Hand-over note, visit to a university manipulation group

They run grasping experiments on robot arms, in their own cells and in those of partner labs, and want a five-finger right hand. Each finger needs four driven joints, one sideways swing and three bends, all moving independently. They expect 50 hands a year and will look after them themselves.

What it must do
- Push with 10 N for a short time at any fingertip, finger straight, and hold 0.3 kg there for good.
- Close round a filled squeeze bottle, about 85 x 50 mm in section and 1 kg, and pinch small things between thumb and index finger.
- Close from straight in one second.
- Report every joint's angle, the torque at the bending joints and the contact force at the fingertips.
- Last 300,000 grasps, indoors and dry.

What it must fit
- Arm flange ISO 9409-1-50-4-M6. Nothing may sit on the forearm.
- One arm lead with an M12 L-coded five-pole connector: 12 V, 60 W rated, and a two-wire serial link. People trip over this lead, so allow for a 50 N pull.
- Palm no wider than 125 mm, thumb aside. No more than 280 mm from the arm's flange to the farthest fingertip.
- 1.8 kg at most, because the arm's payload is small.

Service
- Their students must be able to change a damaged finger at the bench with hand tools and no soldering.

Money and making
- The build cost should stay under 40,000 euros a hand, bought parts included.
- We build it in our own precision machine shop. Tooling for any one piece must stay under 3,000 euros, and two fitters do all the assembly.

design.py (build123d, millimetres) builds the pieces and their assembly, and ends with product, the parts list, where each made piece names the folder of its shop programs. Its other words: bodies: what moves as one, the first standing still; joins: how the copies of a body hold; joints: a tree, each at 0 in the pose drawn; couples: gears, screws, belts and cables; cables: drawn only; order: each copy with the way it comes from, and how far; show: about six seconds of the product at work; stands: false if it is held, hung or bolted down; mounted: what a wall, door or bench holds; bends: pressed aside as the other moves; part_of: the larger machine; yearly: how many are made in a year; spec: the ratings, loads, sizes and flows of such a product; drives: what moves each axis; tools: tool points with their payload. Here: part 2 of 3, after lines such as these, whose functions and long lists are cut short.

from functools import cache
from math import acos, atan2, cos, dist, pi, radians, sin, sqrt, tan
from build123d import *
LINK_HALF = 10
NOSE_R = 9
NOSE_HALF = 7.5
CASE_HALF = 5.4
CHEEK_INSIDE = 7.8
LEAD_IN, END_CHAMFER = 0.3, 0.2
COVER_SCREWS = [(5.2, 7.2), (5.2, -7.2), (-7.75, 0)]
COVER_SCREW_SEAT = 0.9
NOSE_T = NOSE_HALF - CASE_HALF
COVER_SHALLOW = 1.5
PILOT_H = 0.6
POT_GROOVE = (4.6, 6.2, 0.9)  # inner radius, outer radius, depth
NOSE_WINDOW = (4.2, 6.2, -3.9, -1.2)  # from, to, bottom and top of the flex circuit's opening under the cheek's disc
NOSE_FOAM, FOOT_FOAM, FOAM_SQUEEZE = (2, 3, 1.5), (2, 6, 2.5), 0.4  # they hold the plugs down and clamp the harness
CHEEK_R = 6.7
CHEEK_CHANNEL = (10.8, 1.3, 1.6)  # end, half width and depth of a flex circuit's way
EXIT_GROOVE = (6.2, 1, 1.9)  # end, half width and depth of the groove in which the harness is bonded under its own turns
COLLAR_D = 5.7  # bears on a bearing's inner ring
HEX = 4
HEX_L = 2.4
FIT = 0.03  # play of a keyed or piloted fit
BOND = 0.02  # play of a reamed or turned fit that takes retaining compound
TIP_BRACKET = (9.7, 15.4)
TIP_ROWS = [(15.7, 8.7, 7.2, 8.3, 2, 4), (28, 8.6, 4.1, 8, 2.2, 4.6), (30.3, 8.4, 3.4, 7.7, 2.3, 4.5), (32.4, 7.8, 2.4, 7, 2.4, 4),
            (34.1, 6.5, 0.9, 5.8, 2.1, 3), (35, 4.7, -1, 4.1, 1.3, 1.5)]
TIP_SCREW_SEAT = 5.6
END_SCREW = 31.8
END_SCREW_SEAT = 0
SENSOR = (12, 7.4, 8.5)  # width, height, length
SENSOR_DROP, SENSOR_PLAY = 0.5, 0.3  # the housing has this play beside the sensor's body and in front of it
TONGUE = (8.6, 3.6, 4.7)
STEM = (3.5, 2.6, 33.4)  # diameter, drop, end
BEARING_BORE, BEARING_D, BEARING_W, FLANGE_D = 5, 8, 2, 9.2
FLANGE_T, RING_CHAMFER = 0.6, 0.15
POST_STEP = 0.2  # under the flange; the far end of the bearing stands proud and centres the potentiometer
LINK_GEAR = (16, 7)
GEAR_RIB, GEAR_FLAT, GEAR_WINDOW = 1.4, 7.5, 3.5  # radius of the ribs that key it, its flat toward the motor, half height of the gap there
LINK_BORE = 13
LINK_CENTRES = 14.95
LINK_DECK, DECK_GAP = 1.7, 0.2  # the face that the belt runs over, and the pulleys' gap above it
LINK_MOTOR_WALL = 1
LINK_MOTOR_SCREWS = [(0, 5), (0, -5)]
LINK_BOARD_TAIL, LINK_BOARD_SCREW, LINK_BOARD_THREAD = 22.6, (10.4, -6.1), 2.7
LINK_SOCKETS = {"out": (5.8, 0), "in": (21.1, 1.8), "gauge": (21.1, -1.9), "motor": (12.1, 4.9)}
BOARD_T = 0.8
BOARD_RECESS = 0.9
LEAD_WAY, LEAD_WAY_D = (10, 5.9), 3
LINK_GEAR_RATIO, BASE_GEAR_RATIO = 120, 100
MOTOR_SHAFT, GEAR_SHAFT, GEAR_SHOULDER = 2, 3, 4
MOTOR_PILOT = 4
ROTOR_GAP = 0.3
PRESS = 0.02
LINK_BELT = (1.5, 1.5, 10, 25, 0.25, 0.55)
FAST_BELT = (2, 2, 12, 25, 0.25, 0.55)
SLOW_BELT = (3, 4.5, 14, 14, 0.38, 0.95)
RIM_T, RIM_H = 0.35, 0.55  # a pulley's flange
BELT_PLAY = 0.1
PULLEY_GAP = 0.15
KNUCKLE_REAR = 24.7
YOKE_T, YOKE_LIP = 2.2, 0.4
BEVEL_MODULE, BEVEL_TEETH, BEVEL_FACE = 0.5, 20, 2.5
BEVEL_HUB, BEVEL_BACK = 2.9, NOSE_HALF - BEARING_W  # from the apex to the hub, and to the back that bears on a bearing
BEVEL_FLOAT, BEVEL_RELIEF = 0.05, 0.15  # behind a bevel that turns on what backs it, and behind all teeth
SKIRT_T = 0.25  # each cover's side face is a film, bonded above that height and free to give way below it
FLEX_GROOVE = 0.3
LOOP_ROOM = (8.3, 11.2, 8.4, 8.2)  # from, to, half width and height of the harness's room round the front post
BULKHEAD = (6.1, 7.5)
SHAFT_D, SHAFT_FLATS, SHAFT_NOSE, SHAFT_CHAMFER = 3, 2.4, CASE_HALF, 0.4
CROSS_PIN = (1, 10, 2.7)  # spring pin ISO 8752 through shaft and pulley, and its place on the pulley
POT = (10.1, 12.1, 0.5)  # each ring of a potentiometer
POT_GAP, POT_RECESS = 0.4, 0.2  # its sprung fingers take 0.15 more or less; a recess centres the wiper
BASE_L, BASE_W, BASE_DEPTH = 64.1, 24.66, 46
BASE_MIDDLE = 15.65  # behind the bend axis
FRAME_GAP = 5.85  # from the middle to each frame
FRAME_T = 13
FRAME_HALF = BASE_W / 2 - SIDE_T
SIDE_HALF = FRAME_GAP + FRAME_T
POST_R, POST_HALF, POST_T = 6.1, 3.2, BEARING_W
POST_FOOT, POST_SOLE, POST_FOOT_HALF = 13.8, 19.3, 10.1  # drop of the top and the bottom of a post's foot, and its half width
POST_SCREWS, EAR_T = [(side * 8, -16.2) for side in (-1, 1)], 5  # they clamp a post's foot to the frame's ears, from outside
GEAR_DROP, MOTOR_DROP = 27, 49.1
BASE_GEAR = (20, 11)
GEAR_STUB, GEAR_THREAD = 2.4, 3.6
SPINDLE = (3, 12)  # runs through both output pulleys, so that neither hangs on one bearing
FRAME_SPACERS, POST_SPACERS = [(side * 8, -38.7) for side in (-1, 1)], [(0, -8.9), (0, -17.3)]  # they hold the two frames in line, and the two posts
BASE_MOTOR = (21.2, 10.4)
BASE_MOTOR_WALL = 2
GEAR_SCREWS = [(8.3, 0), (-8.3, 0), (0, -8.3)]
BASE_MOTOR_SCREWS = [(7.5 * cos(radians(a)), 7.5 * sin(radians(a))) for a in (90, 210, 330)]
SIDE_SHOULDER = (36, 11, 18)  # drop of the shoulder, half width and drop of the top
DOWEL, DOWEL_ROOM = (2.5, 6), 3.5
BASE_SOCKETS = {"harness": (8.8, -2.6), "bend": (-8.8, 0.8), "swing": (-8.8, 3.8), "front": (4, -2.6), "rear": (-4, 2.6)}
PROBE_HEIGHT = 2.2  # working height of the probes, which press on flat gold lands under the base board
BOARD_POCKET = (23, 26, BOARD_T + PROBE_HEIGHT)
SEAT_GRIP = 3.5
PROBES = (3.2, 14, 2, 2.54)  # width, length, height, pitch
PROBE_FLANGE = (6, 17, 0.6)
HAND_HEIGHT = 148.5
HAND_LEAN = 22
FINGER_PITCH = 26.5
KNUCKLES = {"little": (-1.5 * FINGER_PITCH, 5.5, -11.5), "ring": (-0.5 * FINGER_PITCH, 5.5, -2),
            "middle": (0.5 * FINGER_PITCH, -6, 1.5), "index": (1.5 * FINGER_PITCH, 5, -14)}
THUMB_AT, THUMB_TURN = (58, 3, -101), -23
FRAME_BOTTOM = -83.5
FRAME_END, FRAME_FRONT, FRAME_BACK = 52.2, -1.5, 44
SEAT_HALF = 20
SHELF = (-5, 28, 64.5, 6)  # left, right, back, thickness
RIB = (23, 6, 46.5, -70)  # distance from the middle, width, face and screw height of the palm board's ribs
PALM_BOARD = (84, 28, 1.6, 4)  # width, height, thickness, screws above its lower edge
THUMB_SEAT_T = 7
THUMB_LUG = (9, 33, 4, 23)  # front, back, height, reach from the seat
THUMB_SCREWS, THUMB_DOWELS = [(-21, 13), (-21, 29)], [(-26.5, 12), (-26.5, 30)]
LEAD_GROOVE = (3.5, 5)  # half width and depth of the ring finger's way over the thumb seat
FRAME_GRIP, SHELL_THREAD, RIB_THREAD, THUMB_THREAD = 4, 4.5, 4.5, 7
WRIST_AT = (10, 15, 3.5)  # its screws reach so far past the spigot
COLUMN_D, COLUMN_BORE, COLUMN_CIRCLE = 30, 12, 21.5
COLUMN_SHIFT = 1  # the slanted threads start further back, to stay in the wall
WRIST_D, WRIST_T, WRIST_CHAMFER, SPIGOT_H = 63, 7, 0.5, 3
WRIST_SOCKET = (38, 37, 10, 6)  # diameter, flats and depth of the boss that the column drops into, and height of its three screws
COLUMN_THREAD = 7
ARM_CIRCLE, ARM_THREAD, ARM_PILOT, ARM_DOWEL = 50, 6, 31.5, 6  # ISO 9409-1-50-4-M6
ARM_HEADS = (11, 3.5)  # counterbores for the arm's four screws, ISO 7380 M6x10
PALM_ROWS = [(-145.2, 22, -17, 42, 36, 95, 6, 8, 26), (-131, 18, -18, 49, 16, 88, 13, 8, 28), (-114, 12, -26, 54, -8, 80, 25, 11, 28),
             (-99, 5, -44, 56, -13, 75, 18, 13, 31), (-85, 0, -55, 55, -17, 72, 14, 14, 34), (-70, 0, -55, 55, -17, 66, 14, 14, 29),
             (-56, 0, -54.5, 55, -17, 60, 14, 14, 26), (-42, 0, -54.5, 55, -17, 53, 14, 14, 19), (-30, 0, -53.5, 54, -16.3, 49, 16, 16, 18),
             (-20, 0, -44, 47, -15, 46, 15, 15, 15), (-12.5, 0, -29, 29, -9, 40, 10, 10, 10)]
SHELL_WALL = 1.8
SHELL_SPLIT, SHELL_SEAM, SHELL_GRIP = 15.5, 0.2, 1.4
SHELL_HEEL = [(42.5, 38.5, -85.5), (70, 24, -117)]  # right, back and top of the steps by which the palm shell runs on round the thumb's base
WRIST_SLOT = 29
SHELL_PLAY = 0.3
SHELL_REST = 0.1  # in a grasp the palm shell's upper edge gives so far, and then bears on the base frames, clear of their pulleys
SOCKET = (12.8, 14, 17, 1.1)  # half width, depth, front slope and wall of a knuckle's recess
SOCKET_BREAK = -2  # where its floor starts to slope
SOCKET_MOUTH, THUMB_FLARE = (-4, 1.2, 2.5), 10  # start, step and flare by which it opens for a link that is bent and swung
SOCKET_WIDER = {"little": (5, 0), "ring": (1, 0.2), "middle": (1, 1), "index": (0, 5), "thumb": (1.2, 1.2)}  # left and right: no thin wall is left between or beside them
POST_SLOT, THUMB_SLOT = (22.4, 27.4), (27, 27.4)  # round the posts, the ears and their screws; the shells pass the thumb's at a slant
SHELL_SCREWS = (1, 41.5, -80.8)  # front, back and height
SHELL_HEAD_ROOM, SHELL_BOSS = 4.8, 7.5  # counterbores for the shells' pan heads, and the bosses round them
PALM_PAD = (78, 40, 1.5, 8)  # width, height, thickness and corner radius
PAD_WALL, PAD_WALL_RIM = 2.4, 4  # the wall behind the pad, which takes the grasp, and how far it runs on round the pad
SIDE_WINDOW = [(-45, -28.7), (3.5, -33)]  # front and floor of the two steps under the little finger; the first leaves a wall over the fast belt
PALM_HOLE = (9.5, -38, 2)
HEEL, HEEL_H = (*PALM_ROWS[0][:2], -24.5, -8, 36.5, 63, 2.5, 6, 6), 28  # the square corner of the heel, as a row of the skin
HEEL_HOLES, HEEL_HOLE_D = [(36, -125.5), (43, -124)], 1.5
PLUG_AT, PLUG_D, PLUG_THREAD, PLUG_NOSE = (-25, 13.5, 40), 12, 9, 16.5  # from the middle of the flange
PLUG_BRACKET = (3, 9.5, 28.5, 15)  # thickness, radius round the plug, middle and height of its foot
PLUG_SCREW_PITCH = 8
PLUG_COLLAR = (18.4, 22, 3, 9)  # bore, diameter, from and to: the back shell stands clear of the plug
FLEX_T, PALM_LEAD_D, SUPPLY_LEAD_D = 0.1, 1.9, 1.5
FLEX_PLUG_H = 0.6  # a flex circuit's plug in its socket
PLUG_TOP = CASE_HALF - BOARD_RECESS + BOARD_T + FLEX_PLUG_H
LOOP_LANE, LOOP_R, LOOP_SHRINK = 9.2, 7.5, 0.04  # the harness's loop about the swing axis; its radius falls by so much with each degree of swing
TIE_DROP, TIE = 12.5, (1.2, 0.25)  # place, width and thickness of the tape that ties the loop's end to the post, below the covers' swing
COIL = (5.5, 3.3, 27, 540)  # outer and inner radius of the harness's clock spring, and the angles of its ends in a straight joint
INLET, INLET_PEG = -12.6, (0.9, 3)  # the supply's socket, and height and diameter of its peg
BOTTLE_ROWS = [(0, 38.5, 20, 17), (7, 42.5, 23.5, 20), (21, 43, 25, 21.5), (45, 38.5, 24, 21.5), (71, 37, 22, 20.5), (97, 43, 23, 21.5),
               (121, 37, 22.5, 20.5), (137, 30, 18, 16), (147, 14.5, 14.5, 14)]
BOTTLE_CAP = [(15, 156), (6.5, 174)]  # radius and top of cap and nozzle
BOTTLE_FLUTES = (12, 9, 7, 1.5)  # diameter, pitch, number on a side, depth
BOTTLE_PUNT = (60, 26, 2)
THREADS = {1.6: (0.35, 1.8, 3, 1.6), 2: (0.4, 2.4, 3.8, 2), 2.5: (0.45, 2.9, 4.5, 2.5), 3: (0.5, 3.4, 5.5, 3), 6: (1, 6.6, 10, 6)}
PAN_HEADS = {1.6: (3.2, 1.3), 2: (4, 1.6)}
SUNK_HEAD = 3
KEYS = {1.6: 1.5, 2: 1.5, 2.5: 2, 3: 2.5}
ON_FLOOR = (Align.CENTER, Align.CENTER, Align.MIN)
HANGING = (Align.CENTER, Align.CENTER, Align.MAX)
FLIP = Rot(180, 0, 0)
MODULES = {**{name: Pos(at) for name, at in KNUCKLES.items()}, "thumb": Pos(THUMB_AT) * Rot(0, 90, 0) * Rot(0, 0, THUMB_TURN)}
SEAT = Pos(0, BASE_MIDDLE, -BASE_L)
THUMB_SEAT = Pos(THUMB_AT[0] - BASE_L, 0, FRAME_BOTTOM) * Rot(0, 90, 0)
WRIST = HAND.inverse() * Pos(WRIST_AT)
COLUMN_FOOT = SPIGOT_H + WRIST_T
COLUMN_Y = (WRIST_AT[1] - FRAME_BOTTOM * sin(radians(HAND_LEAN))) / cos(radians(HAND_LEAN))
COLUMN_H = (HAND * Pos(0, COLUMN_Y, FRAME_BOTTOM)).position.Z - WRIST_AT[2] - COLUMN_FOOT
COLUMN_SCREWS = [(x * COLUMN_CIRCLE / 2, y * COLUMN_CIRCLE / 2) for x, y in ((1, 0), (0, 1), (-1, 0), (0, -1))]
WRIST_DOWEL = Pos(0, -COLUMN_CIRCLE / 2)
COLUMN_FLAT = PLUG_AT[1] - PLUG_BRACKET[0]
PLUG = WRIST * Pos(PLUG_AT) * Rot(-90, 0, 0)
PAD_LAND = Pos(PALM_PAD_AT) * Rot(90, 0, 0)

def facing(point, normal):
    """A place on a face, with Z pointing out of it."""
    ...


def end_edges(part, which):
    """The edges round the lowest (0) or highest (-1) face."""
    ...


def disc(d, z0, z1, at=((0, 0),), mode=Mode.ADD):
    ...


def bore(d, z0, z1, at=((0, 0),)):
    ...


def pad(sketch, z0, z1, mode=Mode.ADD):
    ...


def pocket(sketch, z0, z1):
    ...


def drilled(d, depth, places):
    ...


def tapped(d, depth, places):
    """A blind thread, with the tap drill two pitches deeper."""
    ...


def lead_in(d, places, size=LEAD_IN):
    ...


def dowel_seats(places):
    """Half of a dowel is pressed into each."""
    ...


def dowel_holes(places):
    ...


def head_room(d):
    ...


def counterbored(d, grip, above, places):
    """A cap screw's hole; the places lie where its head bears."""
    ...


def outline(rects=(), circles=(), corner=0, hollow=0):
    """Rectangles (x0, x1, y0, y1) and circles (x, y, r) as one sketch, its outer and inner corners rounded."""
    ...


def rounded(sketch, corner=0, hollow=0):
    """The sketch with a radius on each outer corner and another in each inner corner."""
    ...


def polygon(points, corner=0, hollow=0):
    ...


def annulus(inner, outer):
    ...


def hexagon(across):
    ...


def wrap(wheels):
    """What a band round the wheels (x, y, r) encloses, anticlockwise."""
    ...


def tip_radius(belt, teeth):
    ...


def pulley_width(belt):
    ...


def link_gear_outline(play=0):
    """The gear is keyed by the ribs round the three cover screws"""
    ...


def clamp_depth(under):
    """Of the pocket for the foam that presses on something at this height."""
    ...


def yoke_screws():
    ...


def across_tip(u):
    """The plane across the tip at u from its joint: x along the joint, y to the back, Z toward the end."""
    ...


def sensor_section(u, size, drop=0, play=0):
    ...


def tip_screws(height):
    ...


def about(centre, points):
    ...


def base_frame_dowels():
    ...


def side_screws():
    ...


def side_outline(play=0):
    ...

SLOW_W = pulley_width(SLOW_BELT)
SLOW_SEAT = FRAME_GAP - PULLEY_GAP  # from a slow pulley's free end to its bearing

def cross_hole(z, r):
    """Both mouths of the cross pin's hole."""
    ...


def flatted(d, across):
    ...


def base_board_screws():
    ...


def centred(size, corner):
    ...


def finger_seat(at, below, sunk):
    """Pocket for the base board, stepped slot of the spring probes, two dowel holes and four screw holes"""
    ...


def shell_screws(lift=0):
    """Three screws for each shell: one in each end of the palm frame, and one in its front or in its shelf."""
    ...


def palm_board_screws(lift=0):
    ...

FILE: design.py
def frame_screws():
    """Where the heads bear of the four screws into the wrist column."""
    return [Pos(x, y, FRAME_BOTTOM + FRAME_GRIP) for x, y in about((WRIST_AT[0], COLUMN_Y + COLUMN_SHIFT), COLUMN_SCREWS)]


def thumb_screws(below=0):
    return [Pos(x, y, FRAME_BOTTOM - below) * FLIP for x, y in THUMB_SCREWS]


def column_dowels():
    """On the column's slope."""
    return [Pos(0, COLUMN_SHIFT) * at for at in PolarLocations(COLUMN_CIRCLE / 2, 2, 45, rotate=False)]


def frame_dowels():
    """Under the palm frame: two for the wrist column and two for the thumb seat."""
    places = [Pos(WRIST_AT[0], COLUMN_Y) * at for at in column_dowels()] + [Pos(at) for at in THUMB_DOWELS]
    return [at * Pos(0, 0, FRAME_BOTTOM) * FLIP for at in places]


def wrist_screws(r, z):
    """Three screws through the flange's boss into the column; the back shell has a hole over each."""
    return [facing((r * x, r * y, z), (x, y, 0)) for x, y in ((1, 0), (0, 1), (-1, 0))]


def plug_screws(y, z):
    return [facing((0, y, z + side * PLUG_SCREW_PITCH / 2), (0, 1, 0)) for side in (-1, 1)]


def arm_screws():
    return [tuple(at.position)[:2] for at in PolarLocations(ARM_CIRCLE / 2, 4, 45)]


def make_palm_frame():
    seats = [(Pos(at) * SEAT).position for at in KNUCKLES.values()]
    left, right, back, thick = SHELF
    web = BOARD_POCKET[2] + PROBES[2]
    with BuildPart() as p:
        rects = [(-FRAME_END, FRAME_END, FRAME_FRONT, FRAME_BACK), (0, FINGER_PITCH, seats[2].Y - SEAT_HALF, 0)]
        ribs = [(side * RIB[0] - RIB[1] / 2, side * RIB[0] + RIB[1] / 2, 0, RIB[2]) for side in (-1, 1)]
        pad(outline(rects + ribs, hollow=2.1), FRAME_BOTTOM, max(s.Z for s in seats))
        pad(outline(rects + [(left, right, 0, back)], hollow=2.1), FRAME_BOTTOM, FRAME_BOTTOM + thick)
        fillet(p.edges().filter_by(Axis.Z).group_by(Axis.Y)[0], 5)
        for s in seats:
            pocket(outline([(s.X - FINGER_PITCH / 2, s.X + FINGER_PITCH / 2, -2 * SEAT_HALF, 2 * back)]), s.Z, 0)
            finger_seat(Pos(s), s.Z - FRAME_BOTTOM, s.Z - FRAME_BOTTOM)
        pocket(outline([(0, FINGER_PITCH, seats[2].Y + SEAT_HALF, back)]), seats[1].Z, 0)
        for s, x0 in zip(seats[1:3], (-3.5, -10)):
            pocket(outline([(s.X + x0, s.X + 10, s.Y - 12, s.Y + 12)], corner=3.1), FRAME_BOTTOM, s.Z - web)
        pocket(outline([(seats[1].X - LEAD_GROOVE[0], seats[1].X + LEAD_GROOVE[0], seats[1].Y, back)]), FRAME_BOTTOM, FRAME_BOTTOM + LEAD_GROOVE[1])
        counterbored(3, FRAME_GRIP, 20, frame_screws())
        tapped(3, THUMB_THREAD, thumb_screws())
        dowel_seats(frame_dowels())
        tapped(2, SHELL_THREAD, shell_screws())
        tapped(2, RIB_THREAD, palm_board_screws())
    return p.part


def make_thumb_seat():
    front, back, height, reach = THUMB_LUG
    seat = THUMB_SEAT.inverse() * MODULES["thumb"] * SEAT
    corners = [(seat * Pos(x * FINGER_PITCH / 2, y * SEAT_HALF)).position for x, y in ((-1, -1), (1, -1), (1, 1), (-1, 1))]
    with BuildPart() as p:
        pad(polygon([(0, corners[0].Y), *[(c.X, c.Y) for c in corners[1:]], (0, corners[3].Y)], 3), -THUMB_SEAT_T, 0)
        pad(outline([(0, height, front, back)]), -reach, 0)
        finger_seat(seat, THUMB_SEAT_T, THUMB_SEAT_T - SEAT_GRIP)
        drilled(THREADS[3][1], height, [THUMB_SEAT.inverse() * at for at in thumb_screws(height)])
        drilled(DOWEL[0] + FIT, height, [THUMB_SEAT.inverse() * at * FLIP for at in frame_dowels()[2:]])
    return p.part


def make_wrist_column():
    top, (_, _, middle, height) = Pos(0, 0, COLUMN_H) * Rot(-HAND_LEAN, 0, 0), PLUG_BRACKET
    with BuildPart() as p:
        disc(COLUMN_D - FIT, 0, COLUMN_H + COLUMN_D)
        chamfer(end_edges(p, 0), 2 * WRIST_CHAMFER)
        bore(COLUMN_BORE, 0, COLUMN_H + COLUMN_D)
        split(bisect_by=Plane(top), keep=Keep.BOTTOM)
        pocket(outline([(-COLUMN_D, COLUMN_D, COLUMN_FLAT, COLUMN_D)]), middle - COLUMN_FOOT - height / 2, middle - COLUMN_FOOT + height / 2)
        tapped(3, COLUMN_THREAD, [top * Pos(x, y + COLUMN_SHIFT) for x, y in COLUMN_SCREWS])
        drilled(3, COLUMN_D / 2, wrist_screws(COLUMN_D / 2, WRIST_SOCKET[3]) + plug_screws(COLUMN_FLAT, middle - COLUMN_FOOT))
        dowel_holes([top * at for at in column_dowels()] + [WRIST_DOWEL * FLIP])
    return p.part


def make_wrist_flange():
    """It is screwed to the arm first; the finished hand then drops into its boss."""
    d, flats, depth, screws = WRIST_SOCKET
    with BuildPart() as p:
        disc(WRIST_D, SPIGOT_H, COLUMN_FOOT)
        chamfer(p.edges().filter_by(GeomType.CIRCLE), WRIST_CHAMFER)
        disc(ARM_PILOT - FIT, 0, SPIGOT_H)
        chamfer(end_edges(p, 0), WRIST_CHAMFER)
        pad(flatted(d, flats), COLUMN_FOOT, COLUMN_FOOT + depth)
        bore(COLUMN_D, COLUMN_FOOT, COLUMN_FOOT + depth)
        lead_in(COLUMN_D, [(0, 0, COLUMN_FOOT + depth)], WRIST_CHAMFER)
        bore(COLUMN_BORE, 0, COLUMN_FOOT)
        drilled(THREADS[3][1], d / 4, wrist_screws(flats / 2, COLUMN_FOOT + screws))
        dowel_seats([WRIST_DOWEL * Pos(0, 0, COLUMN_FOOT)])
        # The tool's side of ISO 9409-1-50-4-M6
        bore(THREADS[ARM_THREAD][1], 0, COLUMN_FOOT, arm_screws())
        bore(ARM_HEADS[0], COLUMN_FOOT - ARM_HEADS[1], COLUMN_FOOT, arm_screws())
        bore(ARM_DOWEL, 0, COLUMN_FOOT, [(0, -ARM_CIRCLE / 2)])
    return p.part


def plug_bracket_holes():
    return [PLUG.inverse() * WRIST * at for at in plug_screws(PLUG_AT[1], PLUG_BRACKET[2])]


def make_plug_bracket():
    """It hangs under the plug's face, and its foot lies in the column's slot."""
    t, r, middle, height = PLUG_BRACKET
    x, y, half = -PLUG_AT[0], PLUG_AT[2] - middle, height / 2 - 0.05
    with BuildPart() as p:
        knee = (x - COLUMN_D / 2 + 3, y + half - 3, 3)
        foot = wrap([(r / 2, y - half + 3, 3), (x + 2, y - half + 3, 3), (x + 2, *knee[1:]), knee])
        pad(rounded(wrap([(0, 0, r), knee]) + foot, hollow=3.1), -t, 0)
        bore(PLUG_D + 0.2, -t, 0)
        drilled(THREADS[3][1], t, plug_bracket_holes())
    return p.part


def make_palm_pad():
    with BuildPart() as p:
        pad(centred(PALM_PAD, PALM_PAD[3]), 0, PALM_PAD[2])
    return p.part


def make_palm_board():
    w, h, t, low = PALM_BOARD
    with BuildPart() as p:
        pad(outline([(-w / 2, w / 2, -low, h - low)], corner=2), 0, t)
        bore(2.2, 0, t, [(RIB[0], 0), (-RIB[0], 0)])
        bore(INLET_PEG[1], 0, t, [(-INLET, INLET_PEG[0])])
    return p.part


def palm_section(row, inset=0, lift=0):
    z, lean, x0, x1, y0, y1, left_r, right_r, back_r = row
    with BuildSketch(Plane(Pos(0, 0, z) * Rot(lean, 0, 0)).offset(lift)) as s:
        add(outline([(x0 + inset, x1 - inset, y0 + inset, y1 - inset)]))
        for end, r in ((0, left_r), (-1, right_r)):
            fillet(s.vertices().group_by(Axis.Y)[0].sort_by(Axis.X)[end], r - inset)
        fillet(s.vertices().group_by(Axis.Y)[-1], back_r - inset)
    return s.sketch


def knuckle_recesses(grow=0):
    """Room in the palm for each knuckle to swing and its first link to bend."""
    half, depth, slope, _ = SOCKET
    mouth, wider, angle = SOCKET_MOUTH
    fall = (45 + SOCKET_BREAK) * tan(radians(slope))
    for name, at in MODULES.items():
        back = (KNUCKLE_REAR + YOKE_T + 3 if name == "thumb" else 60) + grow
        flare = (45 + mouth) * tan(radians(THUMB_FLARE if name == "thumb" else angle))
        left, right = ([(side * (half + grow + x), y) for x, y in ((more, back), (more, mouth + grow), (more or wider, mouth + grow), ((more or wider) + flare, -45))]
                       for side, more in zip((-1, 1), SOCKET_WIDER[name]))
        with BuildPart(mode=Mode.PRIVATE) as recess:
            extrude(Plane.YZ * polygon([(back, 30), (-45, 30), (-45, -depth - grow - fall), (SOCKET_BREAK, -depth - grow), (back, -depth - grow)]), amount=30, both=True)
            pad(polygon(list(dict.fromkeys(left + right[::-1]))), -45, 30, Mode.INTERSECT)
        add(at * recess.part, mode=Mode.SUBTRACT)
    rear = SHELL_SPLIT + SHELL_PLAY + grow
    for front, floor in SIDE_WINDOW:
        extrude(Plane.YZ.offset(KNUCKLES["little"][0] + half + grow) * outline([(front - grow, rear, floor - grow, 0)]), amount=-45, mode=Mode.SUBTRACT)
    over_thumb = outline([(-45, rear, THUMB_AT[2], FRAME_BOTTOM + grow)])
    extrude(Plane.YZ.offset(THUMB_AT[0] - depth - grow) * over_thumb, amount=45, mode=Mode.SUBTRACT)


@cache
def palm_skin():
    """Both shells as one hollow body."""
    last, reach = len(PALM_ROWS) - 1, FRAME_GAP + EAR_T + SHELL_PLAY
    steep = {0: 1.1, 1: 1.4, 2: 1.3, 3: 1.3, last - 1: 1.5, last: 1.1}  # rows where the skin slopes lie further in
    with BuildPart() as room:
        loft([palm_section(row, SHELL_WALL * steep.get(k, 1), SHELL_WALL * ((k == 0) - (k == last))) for k, row in enumerate(PALM_ROWS)])
        knuckle_recesses(SOCKET[3])
        drilled(SHELL_BOSS, 8, [at * FLIP for at in shell_screws()])
        extrude(PAD_LAND * centred([size + 2 * PAD_WALL_RIM for size in PALM_PAD[:2]], PALM_PAD[3] + PAD_WALL_RIM), amount=PAD_WALL, both=True, mode=Mode.SUBTRACT)
    with BuildPart() as p:
        loft([palm_section(row) for row in PALM_ROWS])
        extrude(palm_section(HEEL), amount=HEEL_H)
        knuckle_recesses()
        add(room.part, mode=Mode.SUBTRACT)
        extrude(palm_section(HEEL, SHELL_WALL, SHELL_WALL + 0.4), amount=HEEL_H, mode=Mode.SUBTRACT)
        for name, at in MODULES.items():
            extrude(at * Pos(0, BASE_MIDDLE, -GEAR_DROP) * centred(THUMB_SLOT if name == "thumb" else POST_SLOT, 0.5), amount=GEAR_DROP, mode=Mode.SUBTRACT)
            across = Plane(at * Pos(0, BASE_MIDDLE, SHELL_PLAY) * Plane.YZ.location)
            extrude(across * side_outline(SHELL_PLAY), amount=BASE_W / 2 + SHELL_PLAY, both=True, mode=Mode.SUBTRACT)
            gear = [at * facing((0, BASE_MIDDLE, -GEAR_DROP), (0, 1, 0))]
            drilled(2 * (FRAME_HALF + SHELL_PLAY) - 0.02, SIDE_HALF + SHELL_REST, gear)
            drilled(2 * FRAME_HALF - 4, BASE_DEPTH / 2 - SHELL_PLAY, gear)
        for x, y, z in (KNUCKLES["little"], KNUCKLES["index"]):  # beside the outer fingers the wall ends with their side plates
            pocket(outline([(*sorted((x, 2 * x)), y + BASE_MIDDLE - reach, y + BASE_MIDDLE + reach)]), z - SIDE_SHOULDER[2], 0)
        pocket(outline([(-FRAME_END, FRAME_END, FRAME_FRONT - SHELL_PLAY, FRAME_BACK + SHELL_PLAY)]), FRAME_BOTTOM - SHELL_PLAY, FRAME_BOTTOM + SHELF[3])
        drilled(THREADS[2][1], 3, shell_screws(SHELL_GRIP))
        drilled(SHELL_HEAD_ROOM, 8, [at * FLIP for at in shell_screws(SHELL_GRIP)])
        (front, _, height), half = SHELL_SCREWS, PAN_HEADS[2][0] / 2  # the counterbore over the thumb opens to the shell's edge
        extrude(Plane.YZ.offset(FRAME_END + SHELL_GRIP) * outline([(front - half, front + half, FRAME_BOTTOM - SHELL_PLAY, height)]), amount=8, mode=Mode.SUBTRACT)
        with Locations(PLUG * Pos(0, 0, PLUG_COLLAR[3])):
            Cylinder(PLUG_COLLAR[1] / 2, PLUG_COLLAR[3] - PLUG_COLLAR[2], align=HANGING)
            Cylinder(PLUG_COLLAR[0] / 2, PLUG_COLLAR[3], align=HANGING, mode=Mode.SUBTRACT)
        drilled(WRIST_SOCKET[0] + 2 * SHELL_PLAY, 2 * COLUMN_FOOT, [WRIST * FLIP])
        drilled(head_room(3) + 0.5, 20, [WRIST * at * FLIP for at in wrist_screws(WRIST_SOCKET[1] / 2, COLUMN_FOOT + WRIST_SOCKET[3])])
        extrude(PAD_LAND * centred([size + 2 * SHELL_PLAY for size in PALM_PAD[:2]], PALM_PAD[3]), amount=2 * PALM_PAD[2], mode=Mode.SUBTRACT)
        r = COLUMN_D / 2 + SHELL_PLAY  # the flange covers this slot
        extrude(WRIST * outline([(-r, r, -WRIST_SLOT, 0)], [(0, 0, r)]), amount=2 * COLUMN_FOOT, mode=Mode.SUBTRACT)
        drilled(PALM_HOLE[2], 6, [facing((-FRAME_END, *PALM_HOLE[:2]), (1, 0, 0))])
        drilled(HEEL_HOLE_D, 2 * SHELL_WALL, [facing((HEEL[2], *at), (-1, 0, 0)) for at in HEEL_HOLES])
    return p.part


def shell_half(side, mode):
    """What lies in front of the seam (side -1) or behind it; both halves come off while the hand stays on the arm."""
    wide, gap = 2 * FRAME_END, side * SHELL_SEAM / 2
    with BuildPart() as front:
        pad(outline([(-wide, wide, -wide, SHELL_SPLIT + gap)]), -HAND_HEIGHT, 0)
        for right, back, top in SHELL_HEEL:
            pad(outline([(-wide, right + gap, -wide, back + gap)]), -HAND_HEIGHT, top + gap)
    with BuildPart() as p:
        add(palm_skin())
        add(front.part, mode=mode)
    return p.part


def make_palm_shell():
    return shell_half(-1, Mode.INTERSECT)


def make_back_shell():
    y, z = FRAME_BACK + SHELL_PLAY, FRAME_BOTTOM - SHELL_PLAY
    with BuildPart() as p:
        add(shell_half(1, Mode.SUBTRACT))
        # It slides off along the flange, and so rises past the palm frame's rear edge
        extrude(Plane.YZ * polygon([(y, z), (0, z), (0, z - y * tan(radians(HAND_LEAN)))]), amount=FRAME_END, both=True, mode=Mode.SUBTRACT)
    return p.part


# Bought parts

def make_stator(size, screws):
    """A flat outrunner motor hangs under its mounting face."""
    d, length = size
    with BuildPart() as p:
        disc(d, -2.8, 0)
        disc(d - 3, 1 - length, 0)
        disc(MOTOR_PILOT - FIT, 0, 0.8)
        chamfer(end_edges(p, -1), LEAD_IN)
        bore(MOTOR_SHAFT + 0.06, -length, 1)
        bore(1.6, -2.6, 0, screws)
    return p.part


def make_rotor(size, shaft):
    d, length = size
    with BuildPart() as p:
        disc(d, -length, -3)
        bore(d - 2.6, 0.7 - length, 0)
        disc(MOTOR_SHAFT, -length, shaft)
        chamfer(end_edges(p, -1), LEAD_IN)
    return p.part


def cup_d(size):
    return round(0.7 * size[0])


def make_circular_spline(size):
    """A strain wave gear stands on its output face."""
    d, length = size
    with BuildPart() as p:
        if size == BASE_GEAR:
            disc(d - BOND, 0, length)
            bore(1.6, 0, GEAR_THREAD, GEAR_SCREWS)
        else:
            pad(link_gear_outline(FIT / 2), 0, length)
            chamfer(end_edges(p, -1), LEAD_IN)
            pocket(outline([(GEAR_FLAT, d, -d, d)]), 0, length)
            bore(LINK_BORE, 0, PILOT_H)  # takes the left cover's pilot
        bore(cup_d(size) + 0.1, 0, length - 0.8)
        bore(GEAR_SHOULDER + 0.06, 0, length)
    return p.part


def make_flexspline(size):
    with BuildPart() as p:
        disc(cup_d(size), 0.1, size[1] - 0.9)
        bore(cup_d(size) - 0.8, HEX_L + 0.1, size[1])
        pocket(hexagon(HEX), 0, size[1])
    return p.part


def make_wave_generator(size, stub, lift):
    with BuildPart() as p:
        disc(cup_d(size) - 0.9, 0.6 * size[1], size[1] - 0.9)
        disc(GEAR_SHOULDER, 0.6 * size[1], size[1] + lift)
        disc(GEAR_SHAFT, 0.6 * size[1], size[1] + stub)
        chamfer(end_edges(p, -1), LEAD_IN)
    return p.part


def make_belt(belt, centres):
    """The driven pulley lies at the origin and the driving one along X; the belt's teeth are left out"""
    def face(out):
        return wrap([(0, 0, tip_radius(belt, belt[3]) + out), (centres, 0, tip_radius(belt, belt[2]) + out)])
    with BuildPart() as p:
        pad(face(belt[5]), 0, belt[1])
        pocket(face(0), 0, belt[1])
    return p.part


@cache
def bevel_blank():
    """A mitre gear with its apex at the origin; its flanks are drawn flat and thin"""
    m, cone = BEVEL_MODULE, BEVEL_MODULE * BEVEL_TEETH / sqrt(2)
    toe = 1 - BEVEL_FACE / cone
    flank = [(0.92 * m, -1.4 * m), (0.73 * m, 0), (0.28 * m, m)]
    root_r, root_z = (cone - 1.25 * m) / sqrt(2), (cone + 1.25 * m) / sqrt(2)
    with BuildPart() as tooth:
        loft([Plane(origin=Vector(1, 0, 1) * k * cone / sqrt(2), x_dir=(0, -1, 0), z_dir=(1, 0, 1))
              * polygon([(k * x, k * y) for x, y in flank] + [(-k * x, k * y) for x, y in flank[::-1]]) for k in (toe + 0.01, 0.99)], ruled=True)
    with BuildPart() as p:
        revolve(Plane.XZ * polygon([(0, BEVEL_HUB), (BEVEL_HUB - 0.2, BEVEL_HUB), (toe * root_r, toe * root_z), (root_r, root_z), (COLLAR_D / 2, root_z), (COLLAR_D / 2, BEVEL_BACK), (0, BEVEL_BACK)]), Axis.Z)
        with PolarLocations(0, BEVEL_TEETH):
            add(tooth.part)
        pocket(annulus(COLLAR_D / 2, cone), BEVEL_BACK - BEVEL_RELIEF, cone)
    return p.part


def make_bevel(hole, play=0):
    with BuildPart() as p:
        add(bevel_blank())
        pocket(hole, 0, BEVEL_BACK)
        if play:
            bore(2 * COLLAR_D, BEVEL_BACK - play, BEVEL_BACK)
    return p.part


def make_outer_ring(collar_d, d, width, flange_d):
    with BuildPart() as p:
        disc(flange_d, 0, FLANGE_T)
        disc(d, 0, width)
        chamfer(end_edges(p, -1), RING_CHAMFER)
        bore(collar_d + 0.4, 0, width)
    return p.part


def make_inner_ring(collar_d, bore_d, width):
    with BuildPart() as p:
        add(make_ring(bore_d, collar_d + 0.3, width))
        lead_in(bore_d, [FLIP, Pos(0, 0, width)], RING_CHAMFER)
    return p.part


def make_ring(inside, outside, height):
    with BuildPart() as p:
        pad(annulus(inside / 2, outside / 2), 0, height)
    return p.part


def make_pin(d, length, end=0):
    with BuildPart() as p:
        disc(d, 0, length)
        if end:
            chamfer(p.edges().filter_by(GeomType.CIRCLE), end)
    return p.part


def make_spring_pin():
    d, length, _ = CROSS_PIN
    with BuildPart() as p:
        add(make_pin(d + PRESS, length, 0.15))
        pocket(outline([(0, d, -0.05, 0.05)], [(0, 0, 0.3 * d)]), 0, length)
    return p.part

def make_tie():
    """Round the front post's neck and both flex circuits; its knot is left out"""
    width, t = TIE
    x0, x1 = -POST_HALF - 3 * FLEX_T, POST_HALF
    with BuildPart() as p:
        pad(outline([(x0 - t, x1 + t, -POST_T - t, t)], corner=t), 0, width)
        pocket(outline([(x0, x1, -POST_T, 0)]), 0, width)
    return p.part


def make_wiper():
    """It stands over its track, with a hub in the track's bore and three fingers on its face."""
    inside, outside, t = POT
    with BuildPart() as p:
        disc(outside, t + POT_GAP, 2 * t + POT_GAP)
        disc(inside - 0.1, t / 2, t + POT_GAP)
        with Locations((0, 0, t)), PolarLocations((inside + outside) / 4, 3):
            Box(0.5, 1, POT_GAP, align=ON_FLOOR)
        bore(inside - 0.7, 0, 2 * t + POT_GAP)
    return p.part


def make_tip_sensor():
    start, (stem_d, drop, stem_end) = TIP_BRACKET[1], STEM
    with BuildPart() as p:
        extrude(sensor_section(start, SENSOR, SENSOR_DROP), amount=SENSOR[2])
        extrude(sensor_section(start, TONGUE), amount=-TONGUE[2])
        extrude(across_tip(start + SENSOR[2]) * outline(circles=[(0, -drop, stem_d / 2)]), amount=stem_end - start - SENSOR[2])
        drilled(1.6, TONGUE[1], tip_screws(TONGUE[1] / 2))
        drilled(1.6, stem_d, [facing((-END_SCREW, stem_d / 2 - drop, 0), (0, 1, 0))])
    return p.part


def make_probe_block():
    with BuildPart() as p:
        pad(centred(PROBES, 1.3), -PROBES[2], 0)
        pad(centred(PROBE_FLANGE, 2.1), -PROBE_FLANGE[2], 0)
        with GridLocations(0, PROBES[3], 1, 5):
            Cylinder(0.5, PROBE_HEIGHT, align=ON_FLOOR)
    return p.part


def make_plug():
    with BuildPart() as p:
        disc(PLUG_D, -PLUG_THREAD, PLUG_NOSE)
        pad(hexagon(PLUG_D + 3), 0, 2.5)
        bore(PLUG_D - 3, PLUG_NOSE - 6, PLUG_NOSE)
        with Locations((0, 0, PLUG_NOSE - 6)), PolarLocations(2.5, 5):
            Cylinder(0.6, 5, align=ON_FLOOR)
    return p.part


def make_plug_nut():
    with BuildPart() as p:
        pad(hexagon(PLUG_D + 3), 0, 2.5)
        bore(PLUG_D, 0, 2.5)
    return p.part


def cross_recess(top):
    pocket(outline([(-0.8, 0.8, -0.2, 0.2), (-0.2, 0.2, -0.8, 0.8)]), top - 0.6, top)


def make_pan_screw(length, d=1.6):
    head_d, head_h = PAN_HEADS[d]
    with BuildPart() as p:
        disc(head_d, 0, head_h)
        chamfer(end_edges(p, -1), 0.5)
        disc(d, -length, 0)
        cross_recess(head_h)
    return p.part


def make_sunk_screw(length):
    with BuildPart() as p:
        Cone(0.8, SUNK_HEAD / 2, SUNK_HEAD / 2 - 0.8, align=HANGING)
        disc(1.6, -length, 0)
        cross_recess(0)
    return p.part


def make_cap_screw(d, length):
    head_d, head_h = THREADS[d][2:]
    with BuildPart() as p:
        disc(head_d, 0, head_h)
        disc(d, -length, 0)
        pocket(hexagon(KEYS[d]), 0.45 * head_h, head_h)
    return p.part


def make_button_screw(length):
    with BuildPart() as p:
        disc(ARM_HEADS[0] - 0.5, 0, ARM_HEADS[1] - 0.2)
        fillet(end_edges(p, -1), 2.5)
        disc(ARM_THREAD, -length, 0)
        pocket(hexagon(4), 1.2, ARM_HEADS[1])
    return p.part


def make_bottle():
    d, pitch, count, depth = BOTTLE_FLUTES
    with BuildPart() as p:
        loft([Pos(0, 0, z) * centred((2 * wide, 2 * deep), r) for z, wide, deep, r in BOTTLE_ROWS])
        for r, top in BOTTLE_CAP:
            disc(2 * r, BOTTLE_ROWS[-1][0], top)
            fillet(end_edges(p, -1), 3)
        with GridLocations(pitch, 2 * (BOTTLE_ROWS[2][2] - depth) + d, count, 2):
            Cylinder(d / 2, BOTTLE_ROWS[2][0] + 1, align=ON_FLOOR, mode=Mode.SUBTRACT)
        pocket(centred(BOTTLE_PUNT, BOTTLE_PUNT[1] / 2 - 1), 0, BOTTLE_PUNT[2])
    return p.part


# Putting it together: each copy's place and body, and what joins, turns and feeds it

PLACES, BODIES = {}, {"palm": []}
JOINS, JOINTS, COUPLES, BENDS, DRIVES, TOOLS, LOADS, CABLES, ORDER = [], [], [], [], [], [], [], [], []
UP, DOWN = (0, 0, 1), (0, 0, -1)
BASE_RATIO = BASE_GEAR_RATIO * FAST_BELT[3] / FAST_BELT[2] * SLOW_BELT[3] / SLOW_BELT[2]
LINK_RATIO = LINK_GEAR_RATIO * LINK_BELT[3] / LINK_BELT[2]
BASE_RPM, LINK_RPM = 6000, 9000
BASE_EFFICIENCY, LINK_EFFICIENCY = 0.5, 0.55  # of the whole train
TIP_FORCE, TIP_PAYLOAD = 10, 0.3  # N for a short time, and kg for good, on each fingertip
BASE_TORQUE, LINK_TORQUE = (0.0032, 0.0058), (0.0015, 0.0043)  # of one motor, rated and at its bridge's current limit, N m


def point(frame, at=(0, 0, 0)):
    return [round(v, 4) for v in (frame * Pos(at)).position]


def way(frame, direction=UP):
    return [round(v, 6) for v in (frame * Pos(direction)).position - frame.position]


def place(piece, body, at):
    PLACES.setdefault(piece, []).append(at)
    BODIES.setdefault(body, []).append(f"{piece}-{len(PLACES[piece])}")
    return BODIES[body][-1]


def step(names, frame, direction=UP, travel=20):
    return {"put": names, "from": way(frame, direction), "travel": travel}


def put(steps, piece, body, at, direction=UP, travel=20):
    """Places one copy, which comes from that direction of its own frame."""
    name = place(piece, body, at)
    steps.append(step([name], at, direction, travel) if steps else {"put": [name]})
    return name


def put_unit(steps, parts, at, direction=UP):
    """Places the parts (piece, body) of one bought unit."""
    names = [place(piece, body, at) for piece, body in parts]
    steps.append(step(names, at, direction))
    return names


def put_screws(steps, piece, body, places):
    steps.append(step([place(piece, body, at) for at in places], places[0], travel=30))


def group(name, steps):
    ORDER.append({"group": name, "steps": steps})
    return ["@" + name]


def hinge(name, on, moves, at, span=None, angle=0):
    JOINTS.append({"name": name, "type": "hinge", "on": on, "moves": moves, "at": point(at), "axis": way(at)})
    if span:
        JOINTS[-1]["range"] = [end - angle for end in span]


def drive(joint, motor, torque, rpm, ratio, efficiency, motors=1, **more):
    rated, peak = (round(motors * t * ratio * efficiency, 2) for t in torque)
    DRIVES.append({"joint": joint, "by": motor, "rated": rated, "peak": peak, "speed": round(6 * rpm / ratio), **more})


def run(body, frame, *stops):
    """Points of a cable on one body, each with the cable's direction there."""
    return [[body, point(frame, at), way(frame, Vector(heading).normalized())] for at, heading in stops]


def cable(d, through):
    CABLES.append({"d": d, "finish": "black rubber" if d > FLEX_T else "#b5651d plastic", "through": through})


def put_dowels(steps, into, places):
    JOINS.extend([put(steps, "Dowel pin 2.5x6", "palm", at * Pos(0, 0, -DOWEL[1] / 2), travel=6), into, "press"] for at in places)


def base_socket(name, heading):
    x, y = BASE_SOCKETS[name]
    return (x, BASE_MIDDLE + y, FLEX_PLUG_H - BASE_L), heading


def link_socket(name, heading):
    return (*LINK_SOCKETS[name], PLUG_TOP), heading


def riser(socket, lane, heading=(-1, 0, 0.3)):
    """A flex circuit from the base board, taped up the left side plate between the frames."""
    x, y = 0.3 - FRAME_HALF, BASE_MIDDLE + lane
    reach = BASE_SOCKETS[socket][0] - x
    return [base_socket(socket, heading), ((x, y, reach + 2.5 - BASE_L), UP), ((x, y, -POST_SOLE), UP)]


def round_post(y, r, angles):
    """Points about the swing axis, from the left over the top."""
    return [((r * cos(t), y, r * sin(t)), (sin(t), 0, -cos(t))) for t in map(radians, angles)]


def swing_loop(body, module, knuckle, swing, layer):
    """A flex circuit is tied to the front post's left edge, arches freely over its head, and is bonded to the right cover's wall.
    The swing is spread over all 36.5 mm of the arch (38 in the thumb)."""
    lift = (0.8 + 1.4 * layer) * FLEX_T
    edge, foot = -POST_HALF - lift, lift - POST_FOOT
    fixed = [((-9, LOOP_LANE + 0.8, foot + 0.2), (1, -1, 0)), ((-5, LOOP_LANE, foot), (1, 0, 0)), ((edge, LOOP_LANE, TIE[0] / 2 - TIE_DROP), UP), ((edge, LOOP_LANE, TIE[0] - TIE_DROP), UP)]
    wall, ledge = LOOP_ROOM[2] - 3 * FLEX_T + lift, CASE_HALF + COVER_SHALLOW
    return (run("palm", module, *fixed, *round_post(LOOP_LANE, LOOP_R - LOOP_SHRINK * swing - 3 * FLEX_T + lift, (205, 150, 95)))
            + run(body, knuckle, ((LOOP_LANE, 0.5, wall), (0, -1, 0)), ((LOOP_ROOM[0] + 0.3, -0.7, ledge + 0.3), DOWN), ((LOOP_ROOM[0] - 0.2, -0.7, ledge - 0.3), (-1, 0, 0))))


def put_bearing(steps, housing, outer_body, inner_body, at, kind="Bearing"):
    outer, inner = put_unit(steps, [(f"{kind} outer ring", outer_body), (f"{kind} inner ring", inner_body)], at, DOWN)
    JOINS.append([outer, housing, "glue"])
    return inner


def put_covers(steps, pieces, body, moves, link, clamp):
    """Both covers with their bearings; the right one's foam presses on the harness at the clamp (x, z). Gives the covers and the inner rings."""
    covers, rings = [], []
    for piece, side, turn in zip(pieces, ("left", "right"), (FLIP, Pos())):
        at, aside = link * turn * Pos(0, 0, CASE_HALF), []
        covers.append(put(aside, piece, body, at))
        rings.append(put_bearing(aside, covers[-1], body, moves, at * Pos(0, 0, NOSE_T - BEARING_W)))
        if side == "right":
            JOINS.append([put(aside, "Nose foam", body, at * Pos(clamp[0], 0, clamp_depth(clamp[1])) * FLIP), covers[-1], "glue"])
        steps.append(step(group(f"{body} {side} cover", aside), at))
        put_screws(steps, "Pan screw M1.6x4, thread lock", body, [at * Pos(x, y, COVER_SCREW_SEAT) for x, y in COVER_SCREWS])
    return covers, rings


def put_fast_stage(steps, name, body, pieces, belt, gear_at, motor_at, wave, rotor):
    """Pulley, belt and pinion from a motor to its gear; the two flanges face each other across the belt."""
    pulley = put(steps, pieces[0], f"{name} wave generator", gear_at)
    band = put(steps, pieces[1], body, gear_at * Pos(0, 0, RIM_T + BELT_PLAY))
    pinion = put(steps, pieces[2], f"{name} rotor", motor_at * Pos(0, 0, pulley_width(belt)) * FLIP, DOWN)
    JOINS.extend([[pulley, wave, "glue"], [pinion, rotor, "glue"]])
    hinge(f"{name} wave generator", body, f"{name} wave generator", gear_at)
    hinge(f"{name} rotor", body, f"{name} rotor", motor_at)
    COUPLES.append({"follows": f"{name} rotor", "drive": f"{name} wave generator", "between": [pinion, pulley], "belt": band})


def base_train(finger, end, at, top_piece, top_at, shaft_at=None):
    """One frame of a base unit: motor, fast belt, strain wave gear, slow belt and the pulley on the swing axis."""
    name, steps = f"{finger} {end}", []
    gear, motor = at * Pos(0, -GEAR_DROP), at * Pos(0, -MOTOR_DROP)
    frame = put(steps, "Base frame", "palm", at)
    post = put(steps, "Post", "palm", at, DOWN)
    top_ring = put_bearing(steps, post, "palm", f"{name} input", at * Pos(0, 0, POST_STEP - FLANGE_T), "Post bearing")
    put_screws(steps, "Cap screw M2.5x5, thread lock", "palm", [at * Pos(x, y, EAR_T) for x, y in POST_SCREWS])
    low_ring = put_bearing(steps, frame, "palm", f"{name} output", gear)
    _, cup, wave = put_unit(steps, [("Base circular spline", "palm"), ("Base flexspline", f"{name} output"), ("Base wave generator", f"{name} wave generator")], gear * Pos(0, 0, BEARING_W))
    put_screws(steps, "Countersunk screw M1.6x5, thread lock", "palm", [gear * Pos(x, y) * FLIP for x, y in GEAR_SCREWS])
    stator, rotor = put_unit(steps, [("Base stator", "palm"), ("Base rotor", f"{name} rotor")], motor * Pos(0, 0, FRAME_T - BASE_MOTOR_WALL), DOWN)
    put_screws(steps, "Pan screw M1.6x4, thread lock", "palm", [motor * Pos(x, y, FRAME_T) for x, y in BASE_MOTOR_SCREWS])
    low = put(steps, "Output pulley", f"{name} output", gear * Pos(0, 0, SLOW_W - SLOW_SEAT) * FLIP)
    band = put(steps, "Slow belt", "palm", at * Pos(0, 0, RIM_T + BELT_PLAY - SLOW_SEAT) * Rot(0, 0, -90), DOWN)
    if shaft_at:
        bench = []
        top = put(bench, top_piece, f"{name} input", top_at)
        shaft = put(bench, "Bevel shaft", f"{name} input", shaft_at, DOWN)
        pin = put(bench, "Spring pin", f"{name} input", top_at * cross_hole(CROSS_PIN[2], -CROSS_PIN[1] / 2)[0])
        steps.append(step(group(f"{name} shaft", bench), top_at, DOWN))
        JOINS.extend([[shaft, top, "glue"], [pin, top, "press"], [pin, shaft, "press"]])
    else:
        top = shaft = put(steps, top_piece, f"{name} input", top_at, DOWN)
        JOINS.append([put(steps, "Output spindle", f"{name} output", gear * Pos(0, 0, -SLOW_SEAT - SPINDLE[1] / 2), DOWN), low, "glue"])
    JOINS.extend([[top_ring, top, "glue"], [low_ring, low, "glue"], [low, cup, "glue"]])
    hinge(f"{name} output", "palm", f"{name} output", gear)
    COUPLES.append({"follows": f"{name} output", "drive": f"{name} input", "between": [low, top], "belt": band})
    COUPLES.append({"follows": f"{name} wave generator", "drive": f"{name} output", "ratio": -BASE_GEAR_RATIO, "between": [wave, cup], "unit": True})
    outside = Pos(0, 0, FRAME_T + ROTOR_GAP) * Rot(0, 0, -90)
    put_fast_stage(steps, name, "palm", ("Gear pulley", "Fast belt", "Motor pulley"), FAST_BELT, gear * outside, motor * outside, wave, rotor)
    rim = -MOTOR_DROP - BASE_MOTOR[0] / 2
    x, y = BASE_SOCKETS["front"]
    cable(FLEX_T, run("palm", at, ((0, rim, 10), (0, -1, -2)), ((0, rim - 1.2, 6), DOWN), ((0, rim - 1.2, 0), DOWN), ((x, FLEX_PLUG_H - BASE_L, -FRAME_GAP - y), (1, 0, 0))))
    return steps, frame, post, band, top, shaft, [stator, rotor]


def base_unit(finger, module, knuckle, swing, bend):
    """Both trains, the differential and the knuckle that carries it."""
    steps, body, link = [], f"{finger} knuckle", f"{finger} first link"
    mesh = Rot(0, 0, bend + 180 / BEVEL_TEETH)
    rear_at, front_at = knuckle * Rot(0, 90, 0) * mesh, knuckle * Rot(0, -90, 0) * mesh
    shaft_at, axis = front_at * Pos(0, 0, SHAFT_NOSE) * FLIP, knuckle * Rot(0, 90, 0)
    frames = [module * Plane(origin=(0, BASE_MIDDLE + s * FRAME_GAP, 0), x_dir=(-s, 0, 0), z_dir=(0, s, 0)).location for s in (-1, 1)]
    for end in ("front", "rear"):
        hinge(f"{finger} {end} input", body, f"{finger} {end} input", axis)
    hinge(f"{finger} free bevel", body, f"{finger} free bevel", knuckle)
    rear_gear, front_gear = place("Hexagon bevel gear", f"{finger} front input", rear_at), place("Front bevel gear", f"{finger} rear input", front_at)
    driven, free = place("Hexagon bevel gear", link, knuckle * Rot(0, 0, bend) * FLIP), place("Free bevel gear", f"{finger} free bevel", knuckle * Rot(0, 0, -bend))
    COUPLES.extend([{"follows": f"{finger} front input", "drive": f"{finger} base", "ratio": 1, "between": [rear_gear, driven]},
                    {"follows": f"{finger} rear input", "drive": f"{finger} base", "ratio": -1, "between": [front_gear, driven]},
                    {"follows": f"{finger} free bevel", "drive": f"{finger} front input", "ratio": -1, "between": [free, rear_gear]}])
    steps, front_frame, front_post, front_belt, sleeve, _, front_motor = base_train(finger, "front", frames[0], "Sleeve pulley", rear_at * Pos(0, 0, BASE_MIDDLE - PULLEY_GAP) * FLIP)
    rear, _, rear_post, rear_belt, hub, shaft, rear_motor = base_train(finger, "rear", frames[1], "Shaft pulley", shaft_at * Pos(0, 0, SHAFT_NOSE + BASE_MIDDLE + PULLEY_GAP), shaft_at)
    put_dowels(steps, front_frame, [frames[0] * at for at in base_frame_dowels()])
    for into, places in ((front_frame, FRAME_SPACERS), (front_post, POST_SPACERS)):
        JOINS.extend([put(steps, "Frame spacer", "palm", frames[0] * Pos(at) * FLIP), into, "glue"] for at in places)
    drive(f"{finger} base", front_motor, BASE_TORQUE, BASE_RPM, BASE_RATIO, BASE_EFFICIENCY, 2, **{"with": f"{finger} swing"})
    drive(f"{finger} swing", rear_motor, BASE_TORQUE, BASE_RPM, BASE_RATIO, BASE_EFFICIENCY, 2, **{"with": f"{finger} base"})

    carrier = []
    case = put(carrier, "Knuckle case", body, knuckle)
    JOINS.append([put(carrier, "Nose bush", body, front_at * Pos(0, 0, BEVEL_BACK + BEVEL_FLOAT), DOWN, 35), case, "glue"])
    JOINS.append([put(carrier, "Bulkhead bush", body, axis * Pos(0, 0, BEVEL_BACK + BEVEL_FLOAT)), case, "glue"])
    carrier[-1] = {"put": carrier[-1]["put"], "path": [way(knuckle, (-5, 0, 0)), way(knuckle, (0, 0, 20))]}
    steps.append(step(group(f"{finger} carrier", carrier), axis, DOWN, 30))
    steps.append({"put": [rear_gear], "path": [way(knuckle, (-3, 0, 0)), way(knuckle, (0, 0, 20))]})
    steps.append(step([front_gear], knuckle))
    steps.append(step([place("Differential cross", body, knuckle)], knuckle))
    steps.append(step(group(f"{finger} rear train", rear), axis, UP, 40))
    board_at = module * SEAT * Pos(0, 0, -BOARD_T)
    put(steps, "Base board", "palm", board_at, DOWN)
    put_screws(steps, "Pan screw M1.6x4, thread lock", "palm", [board_at * Pos(*p) * FLIP for p in base_board_screws()])
    steps.extend([step([driven], knuckle, DOWN), step([free], knuckle)])
    pieces = ("Left knuckle cover", "Thumb knuckle cover" if finger == "thumb" else "Right knuckle cover")
    covers, rings = put_covers(steps, pieces, body, link, knuckle, (BULKHEAD[1] - NOSE_FOAM[0] / 2, CASE_HALF + FLEX_T))
    for cover, turn in zip(covers, [FLIP] if finger == "thumb" else [FLIP, Pos()]):
        skirt = put(steps, "Knuckle skirt", body, knuckle * turn * Pos(0, 0, LINK_HALF - SKIRT_T))
        JOINS.append([skirt, cover, "glue"])
        BENDS.extend([skirt, belt] for belt in (front_belt, rear_belt))

    # Yoke plate, and the potentiometers of swing and bend
    yoke_at, aside = axis * Pos(0, 0, KNUCKLE_REAR), []
    yoke = put(aside, "Yoke plate", body, yoke_at)
    rear_ring = put_bearing(aside, yoke, body, f"{finger} rear input", yoke_at * Pos(0, 0, YOKE_T - 0.1) * FLIP)
    swing_pot = put_unit(steps, [("Potentiometer track", "palm"), ("Potentiometer wiper", body)], frames[1] * Pos(0, 0, POST_T))
    steps.append(step(group(f"{finger} yoke", aside), yoke_at))
    put_screws(steps, "Countersunk screw M1.6x5, thread lock", body, [yoke_at * Pos(p) for p in yoke_screws()])
    # The posts' screws were slack until now. A pull of 160 N on the knuckle tensions both slow belts, and a straight key locks the four screws
    # from the front and the rear, where it also reaches them on the finished finger
    bend_pot = put_unit(steps, [("Potentiometer track", body), ("Potentiometer wiper", link)], knuckle * FLIP * Pos(0, 0, NOSE_HALF - POT_GROOVE[2]))
    JOINS.extend([[rear_ring, hub, "glue"], [rear_gear, sleeve, "glue"], [front_gear, shaft, "glue"],
                  [swing_pot[0], rear_post, "glue"], [swing_pot[1], yoke, "glue"], [bend_pot[0], covers[0], "glue"]])
    face, foot = BASE_MIDDLE + FRAME_GAP + POST_T + 0.3, 0.3 - POST_FOOT
    cable(FLEX_T, run("palm", module, *riser("swing", 2.6), ((-9, face - 2.5, foot), (1, 1, 0)), ((-4, face, foot), (1, 0, 0)), ((0, face, -POT[1] / 2), UP)))
    # The bend potentiometer's tail lies under the harness in the loop, and is taped back over the bulkhead to the left cover's window
    window, groove_z = (NOSE_WINDOW[2] + NOSE_WINDOW[3]) / 2, -CASE_HALF - FLEX_GROOVE / 2
    across = [(at, -Vector(heading)) for at, heading in round_post(BULKHEAD[1] + 1.5 * FLEX_T, POST_R + 0.5, (0, 50, 100, 155))]
    cable(FLEX_T, run("palm", module, *riser("bend", -1.5)) + swing_loop(body, module, knuckle, swing, 0) + run(body, module * Rot(0, swing, 0), *across)
          + run(body, knuckle, ((BULKHEAD[1] + 0.3, -1.5, groove_z - 0.8), (0, -1, 0.5)), ((BULKHEAD[1] - 0.2, window, groove_z), (-1, 0, 0)),
                ((NOSE_WINDOW[1], window, groove_z), (-1, 0, 0)), ((POT[0] / 2, window, POT_GROOVE[2] - NOSE_HALF), DOWN)))

    # All tails and the harness are plugged in, and the loop is tied, before the side plates go on
    tie = place("Harness tie", "palm", module * Pos(0, BASE_MIDDLE - FRAME_GAP, -TIE_DROP))
    steps.append({"put": [tie], "in_place": "tied"})
    JOINS.append([tie, front_post, "tie"])
    for s in (-1, 1):
        at = module * Plane(origin=(s * FRAME_HALF, BASE_MIDDLE, 0), x_dir=(0, s, 0), z_dir=(s, 0, 0)).location
        put(steps, "Side plate", "palm", at)
        put_screws(steps, "Countersunk screw M1.6x5, thread lock", "palm", [at * Pos(p) for p in side_screws()])
    return steps, rings, driven, bend_pot[1]


def link_unit(joint, body, moves, at):
    """A link with the drive of the joint at its nose."""
    steps, motor = [], at * Pos(LINK_CENTRES, 0)
    case = put(steps, "Link case", body, at)
    spline, cup, wave = put_unit(steps, [("Link circular spline", body), ("Link flexspline", moves), ("Link wave generator", f"{joint} wave generator")], at * Pos(0, 0, LINK_DECK - LINK_GEAR[1]), DOWN)
    stator, rotor = put_unit(steps, [("Link stator", body), ("Link rotor", f"{joint} rotor")], motor * Pos(0, 0, LINK_DECK - LINK_MOTOR_WALL), DOWN)
    put_screws(steps, "Pan screw M1.6x3, thread lock", body, [motor * Pos(x, y, LINK_DECK) for x, y in LINK_MOTOR_SCREWS])
    COUPLES.append({"follows": f"{joint} wave generator", "drive": joint, "ratio": -LINK_GEAR_RATIO, "between": [wave, cup], "unit": True})
    deck = Pos(0, 0, LINK_DECK + DECK_GAP)
    put_fast_stage(steps, joint, body, ("Link pulley", "Link belt", "Link pinion"), LINK_BELT, at * deck, motor * deck, wave, rotor)
    board_at = at * Pos(0, 0, CASE_HALF - BOARD_RECESS)
    put(steps, "Link board", body, board_at)
    put_screws(steps, "Pan screw M1.6x3, thread lock", body, [board_at * Pos(*LINK_BOARD_SCREW, BOARD_T)])
    # The onward harness is plugged in and passed through the right cover's window before that cover goes on
    covers, rings = put_covers(steps, ("Link cover", "Link cover"), body, moves, at, (LINK_SOCKETS["out"][0], PLUG_TOP))
    JOINS.append([spline, case, "glue"])
    drive(joint, [stator, rotor], LINK_TORQUE, LINK_RPM, LINK_RATIO, LINK_EFFICIENCY)
    cable(FLEX_T, run(body, at, ((10.5, 5.3, -1), (-0.3, 0.4, 1)), ((*LEAD_WAY, LINK_DECK), UP), ((*LEAD_WAY, CASE_HALF), UP), link_socket("motor", (1, -0.5, 0))))
    return steps, rings, cup


def tip_unit(body, at):
    steps, outward = [], (-1, 0, 0)
    put(steps, "Tip bracket", body, at)
    put(steps, "Fingertip sensor", body, at, outward)
    put_screws(steps, "Cap screw M1.6x6, thread lock", body, [at * p for p in tip_screws(TIP_SCREW_SEAT)])
    housing = put(steps, "Fingertip housing", body, at, outward)
    put_screws(steps, "Cap screw M1.6x4, thread lock", body, [at * facing((-END_SCREW, END_SCREW_SEAT, 0), (0, 1, 0))])
    rubber = put(steps, "Fingertip pad", body, at, (0, -1, 0))
    JOINS.append([rubber, housing, "glue"])
    TOOLS.append({"on": rubber, "at": point(at, (-TIP_ROWS[3][0], -TIP_ROWS[3][3], 0)), "payload_kg": TIP_PAYLOAD})
    LOADS.append({"on": rubber, "at": TOOLS[-1]["at"], "newtons": TIP_FORCE, "way": way(at, (0, 1, 0))})
    return steps


def clock_spring(body, link, moves, joint, angle):
    """From its clamp the harness comes up through a nose's window and winds on edge round the idler cheek's stub, with 0.2 of room on each side.
    It leaves bonded in the cheek's groove, 0.3 clear of its own turns."""
    outer, inner, start, end = COIL
    ceiling, sunk, count = CHEEK_INSIDE + CHEEK_CHANNEL[2], CHEEK_INSIDE + EXIT_GROOVE[2] - FLEX_T, 12
    z, window = (NOSE_HALF + ceiling) / 2, (outer * cos(radians(start)), -outer * sin(radians(start)), NOSE_HALF)
    turns = [(outer + (inner - outer) * k / count, radians((angle + start - end) * k / count - start)) for k in range(1, count)]
    return (run(body, link, (window, UP), *[((r * cos(t), r * sin(t), z), (sin(t), -cos(t), 0)) for r, t in turns])
            + run(moves, joint, ((-inner, 0, z), (0, 1, 0)), ((-inner - 0.8, 0, sunk), (-1, 0, 0)), ((-outer, 0, sunk), (-1, 0, 0)),
                  ((-CHEEK_R, 0, ceiling - 3 * FLEX_T), (-1, 0, 0)), ((-NOSE_R, 0, ceiling - 1.5 * FLEX_T), (-1, 0, 0))))
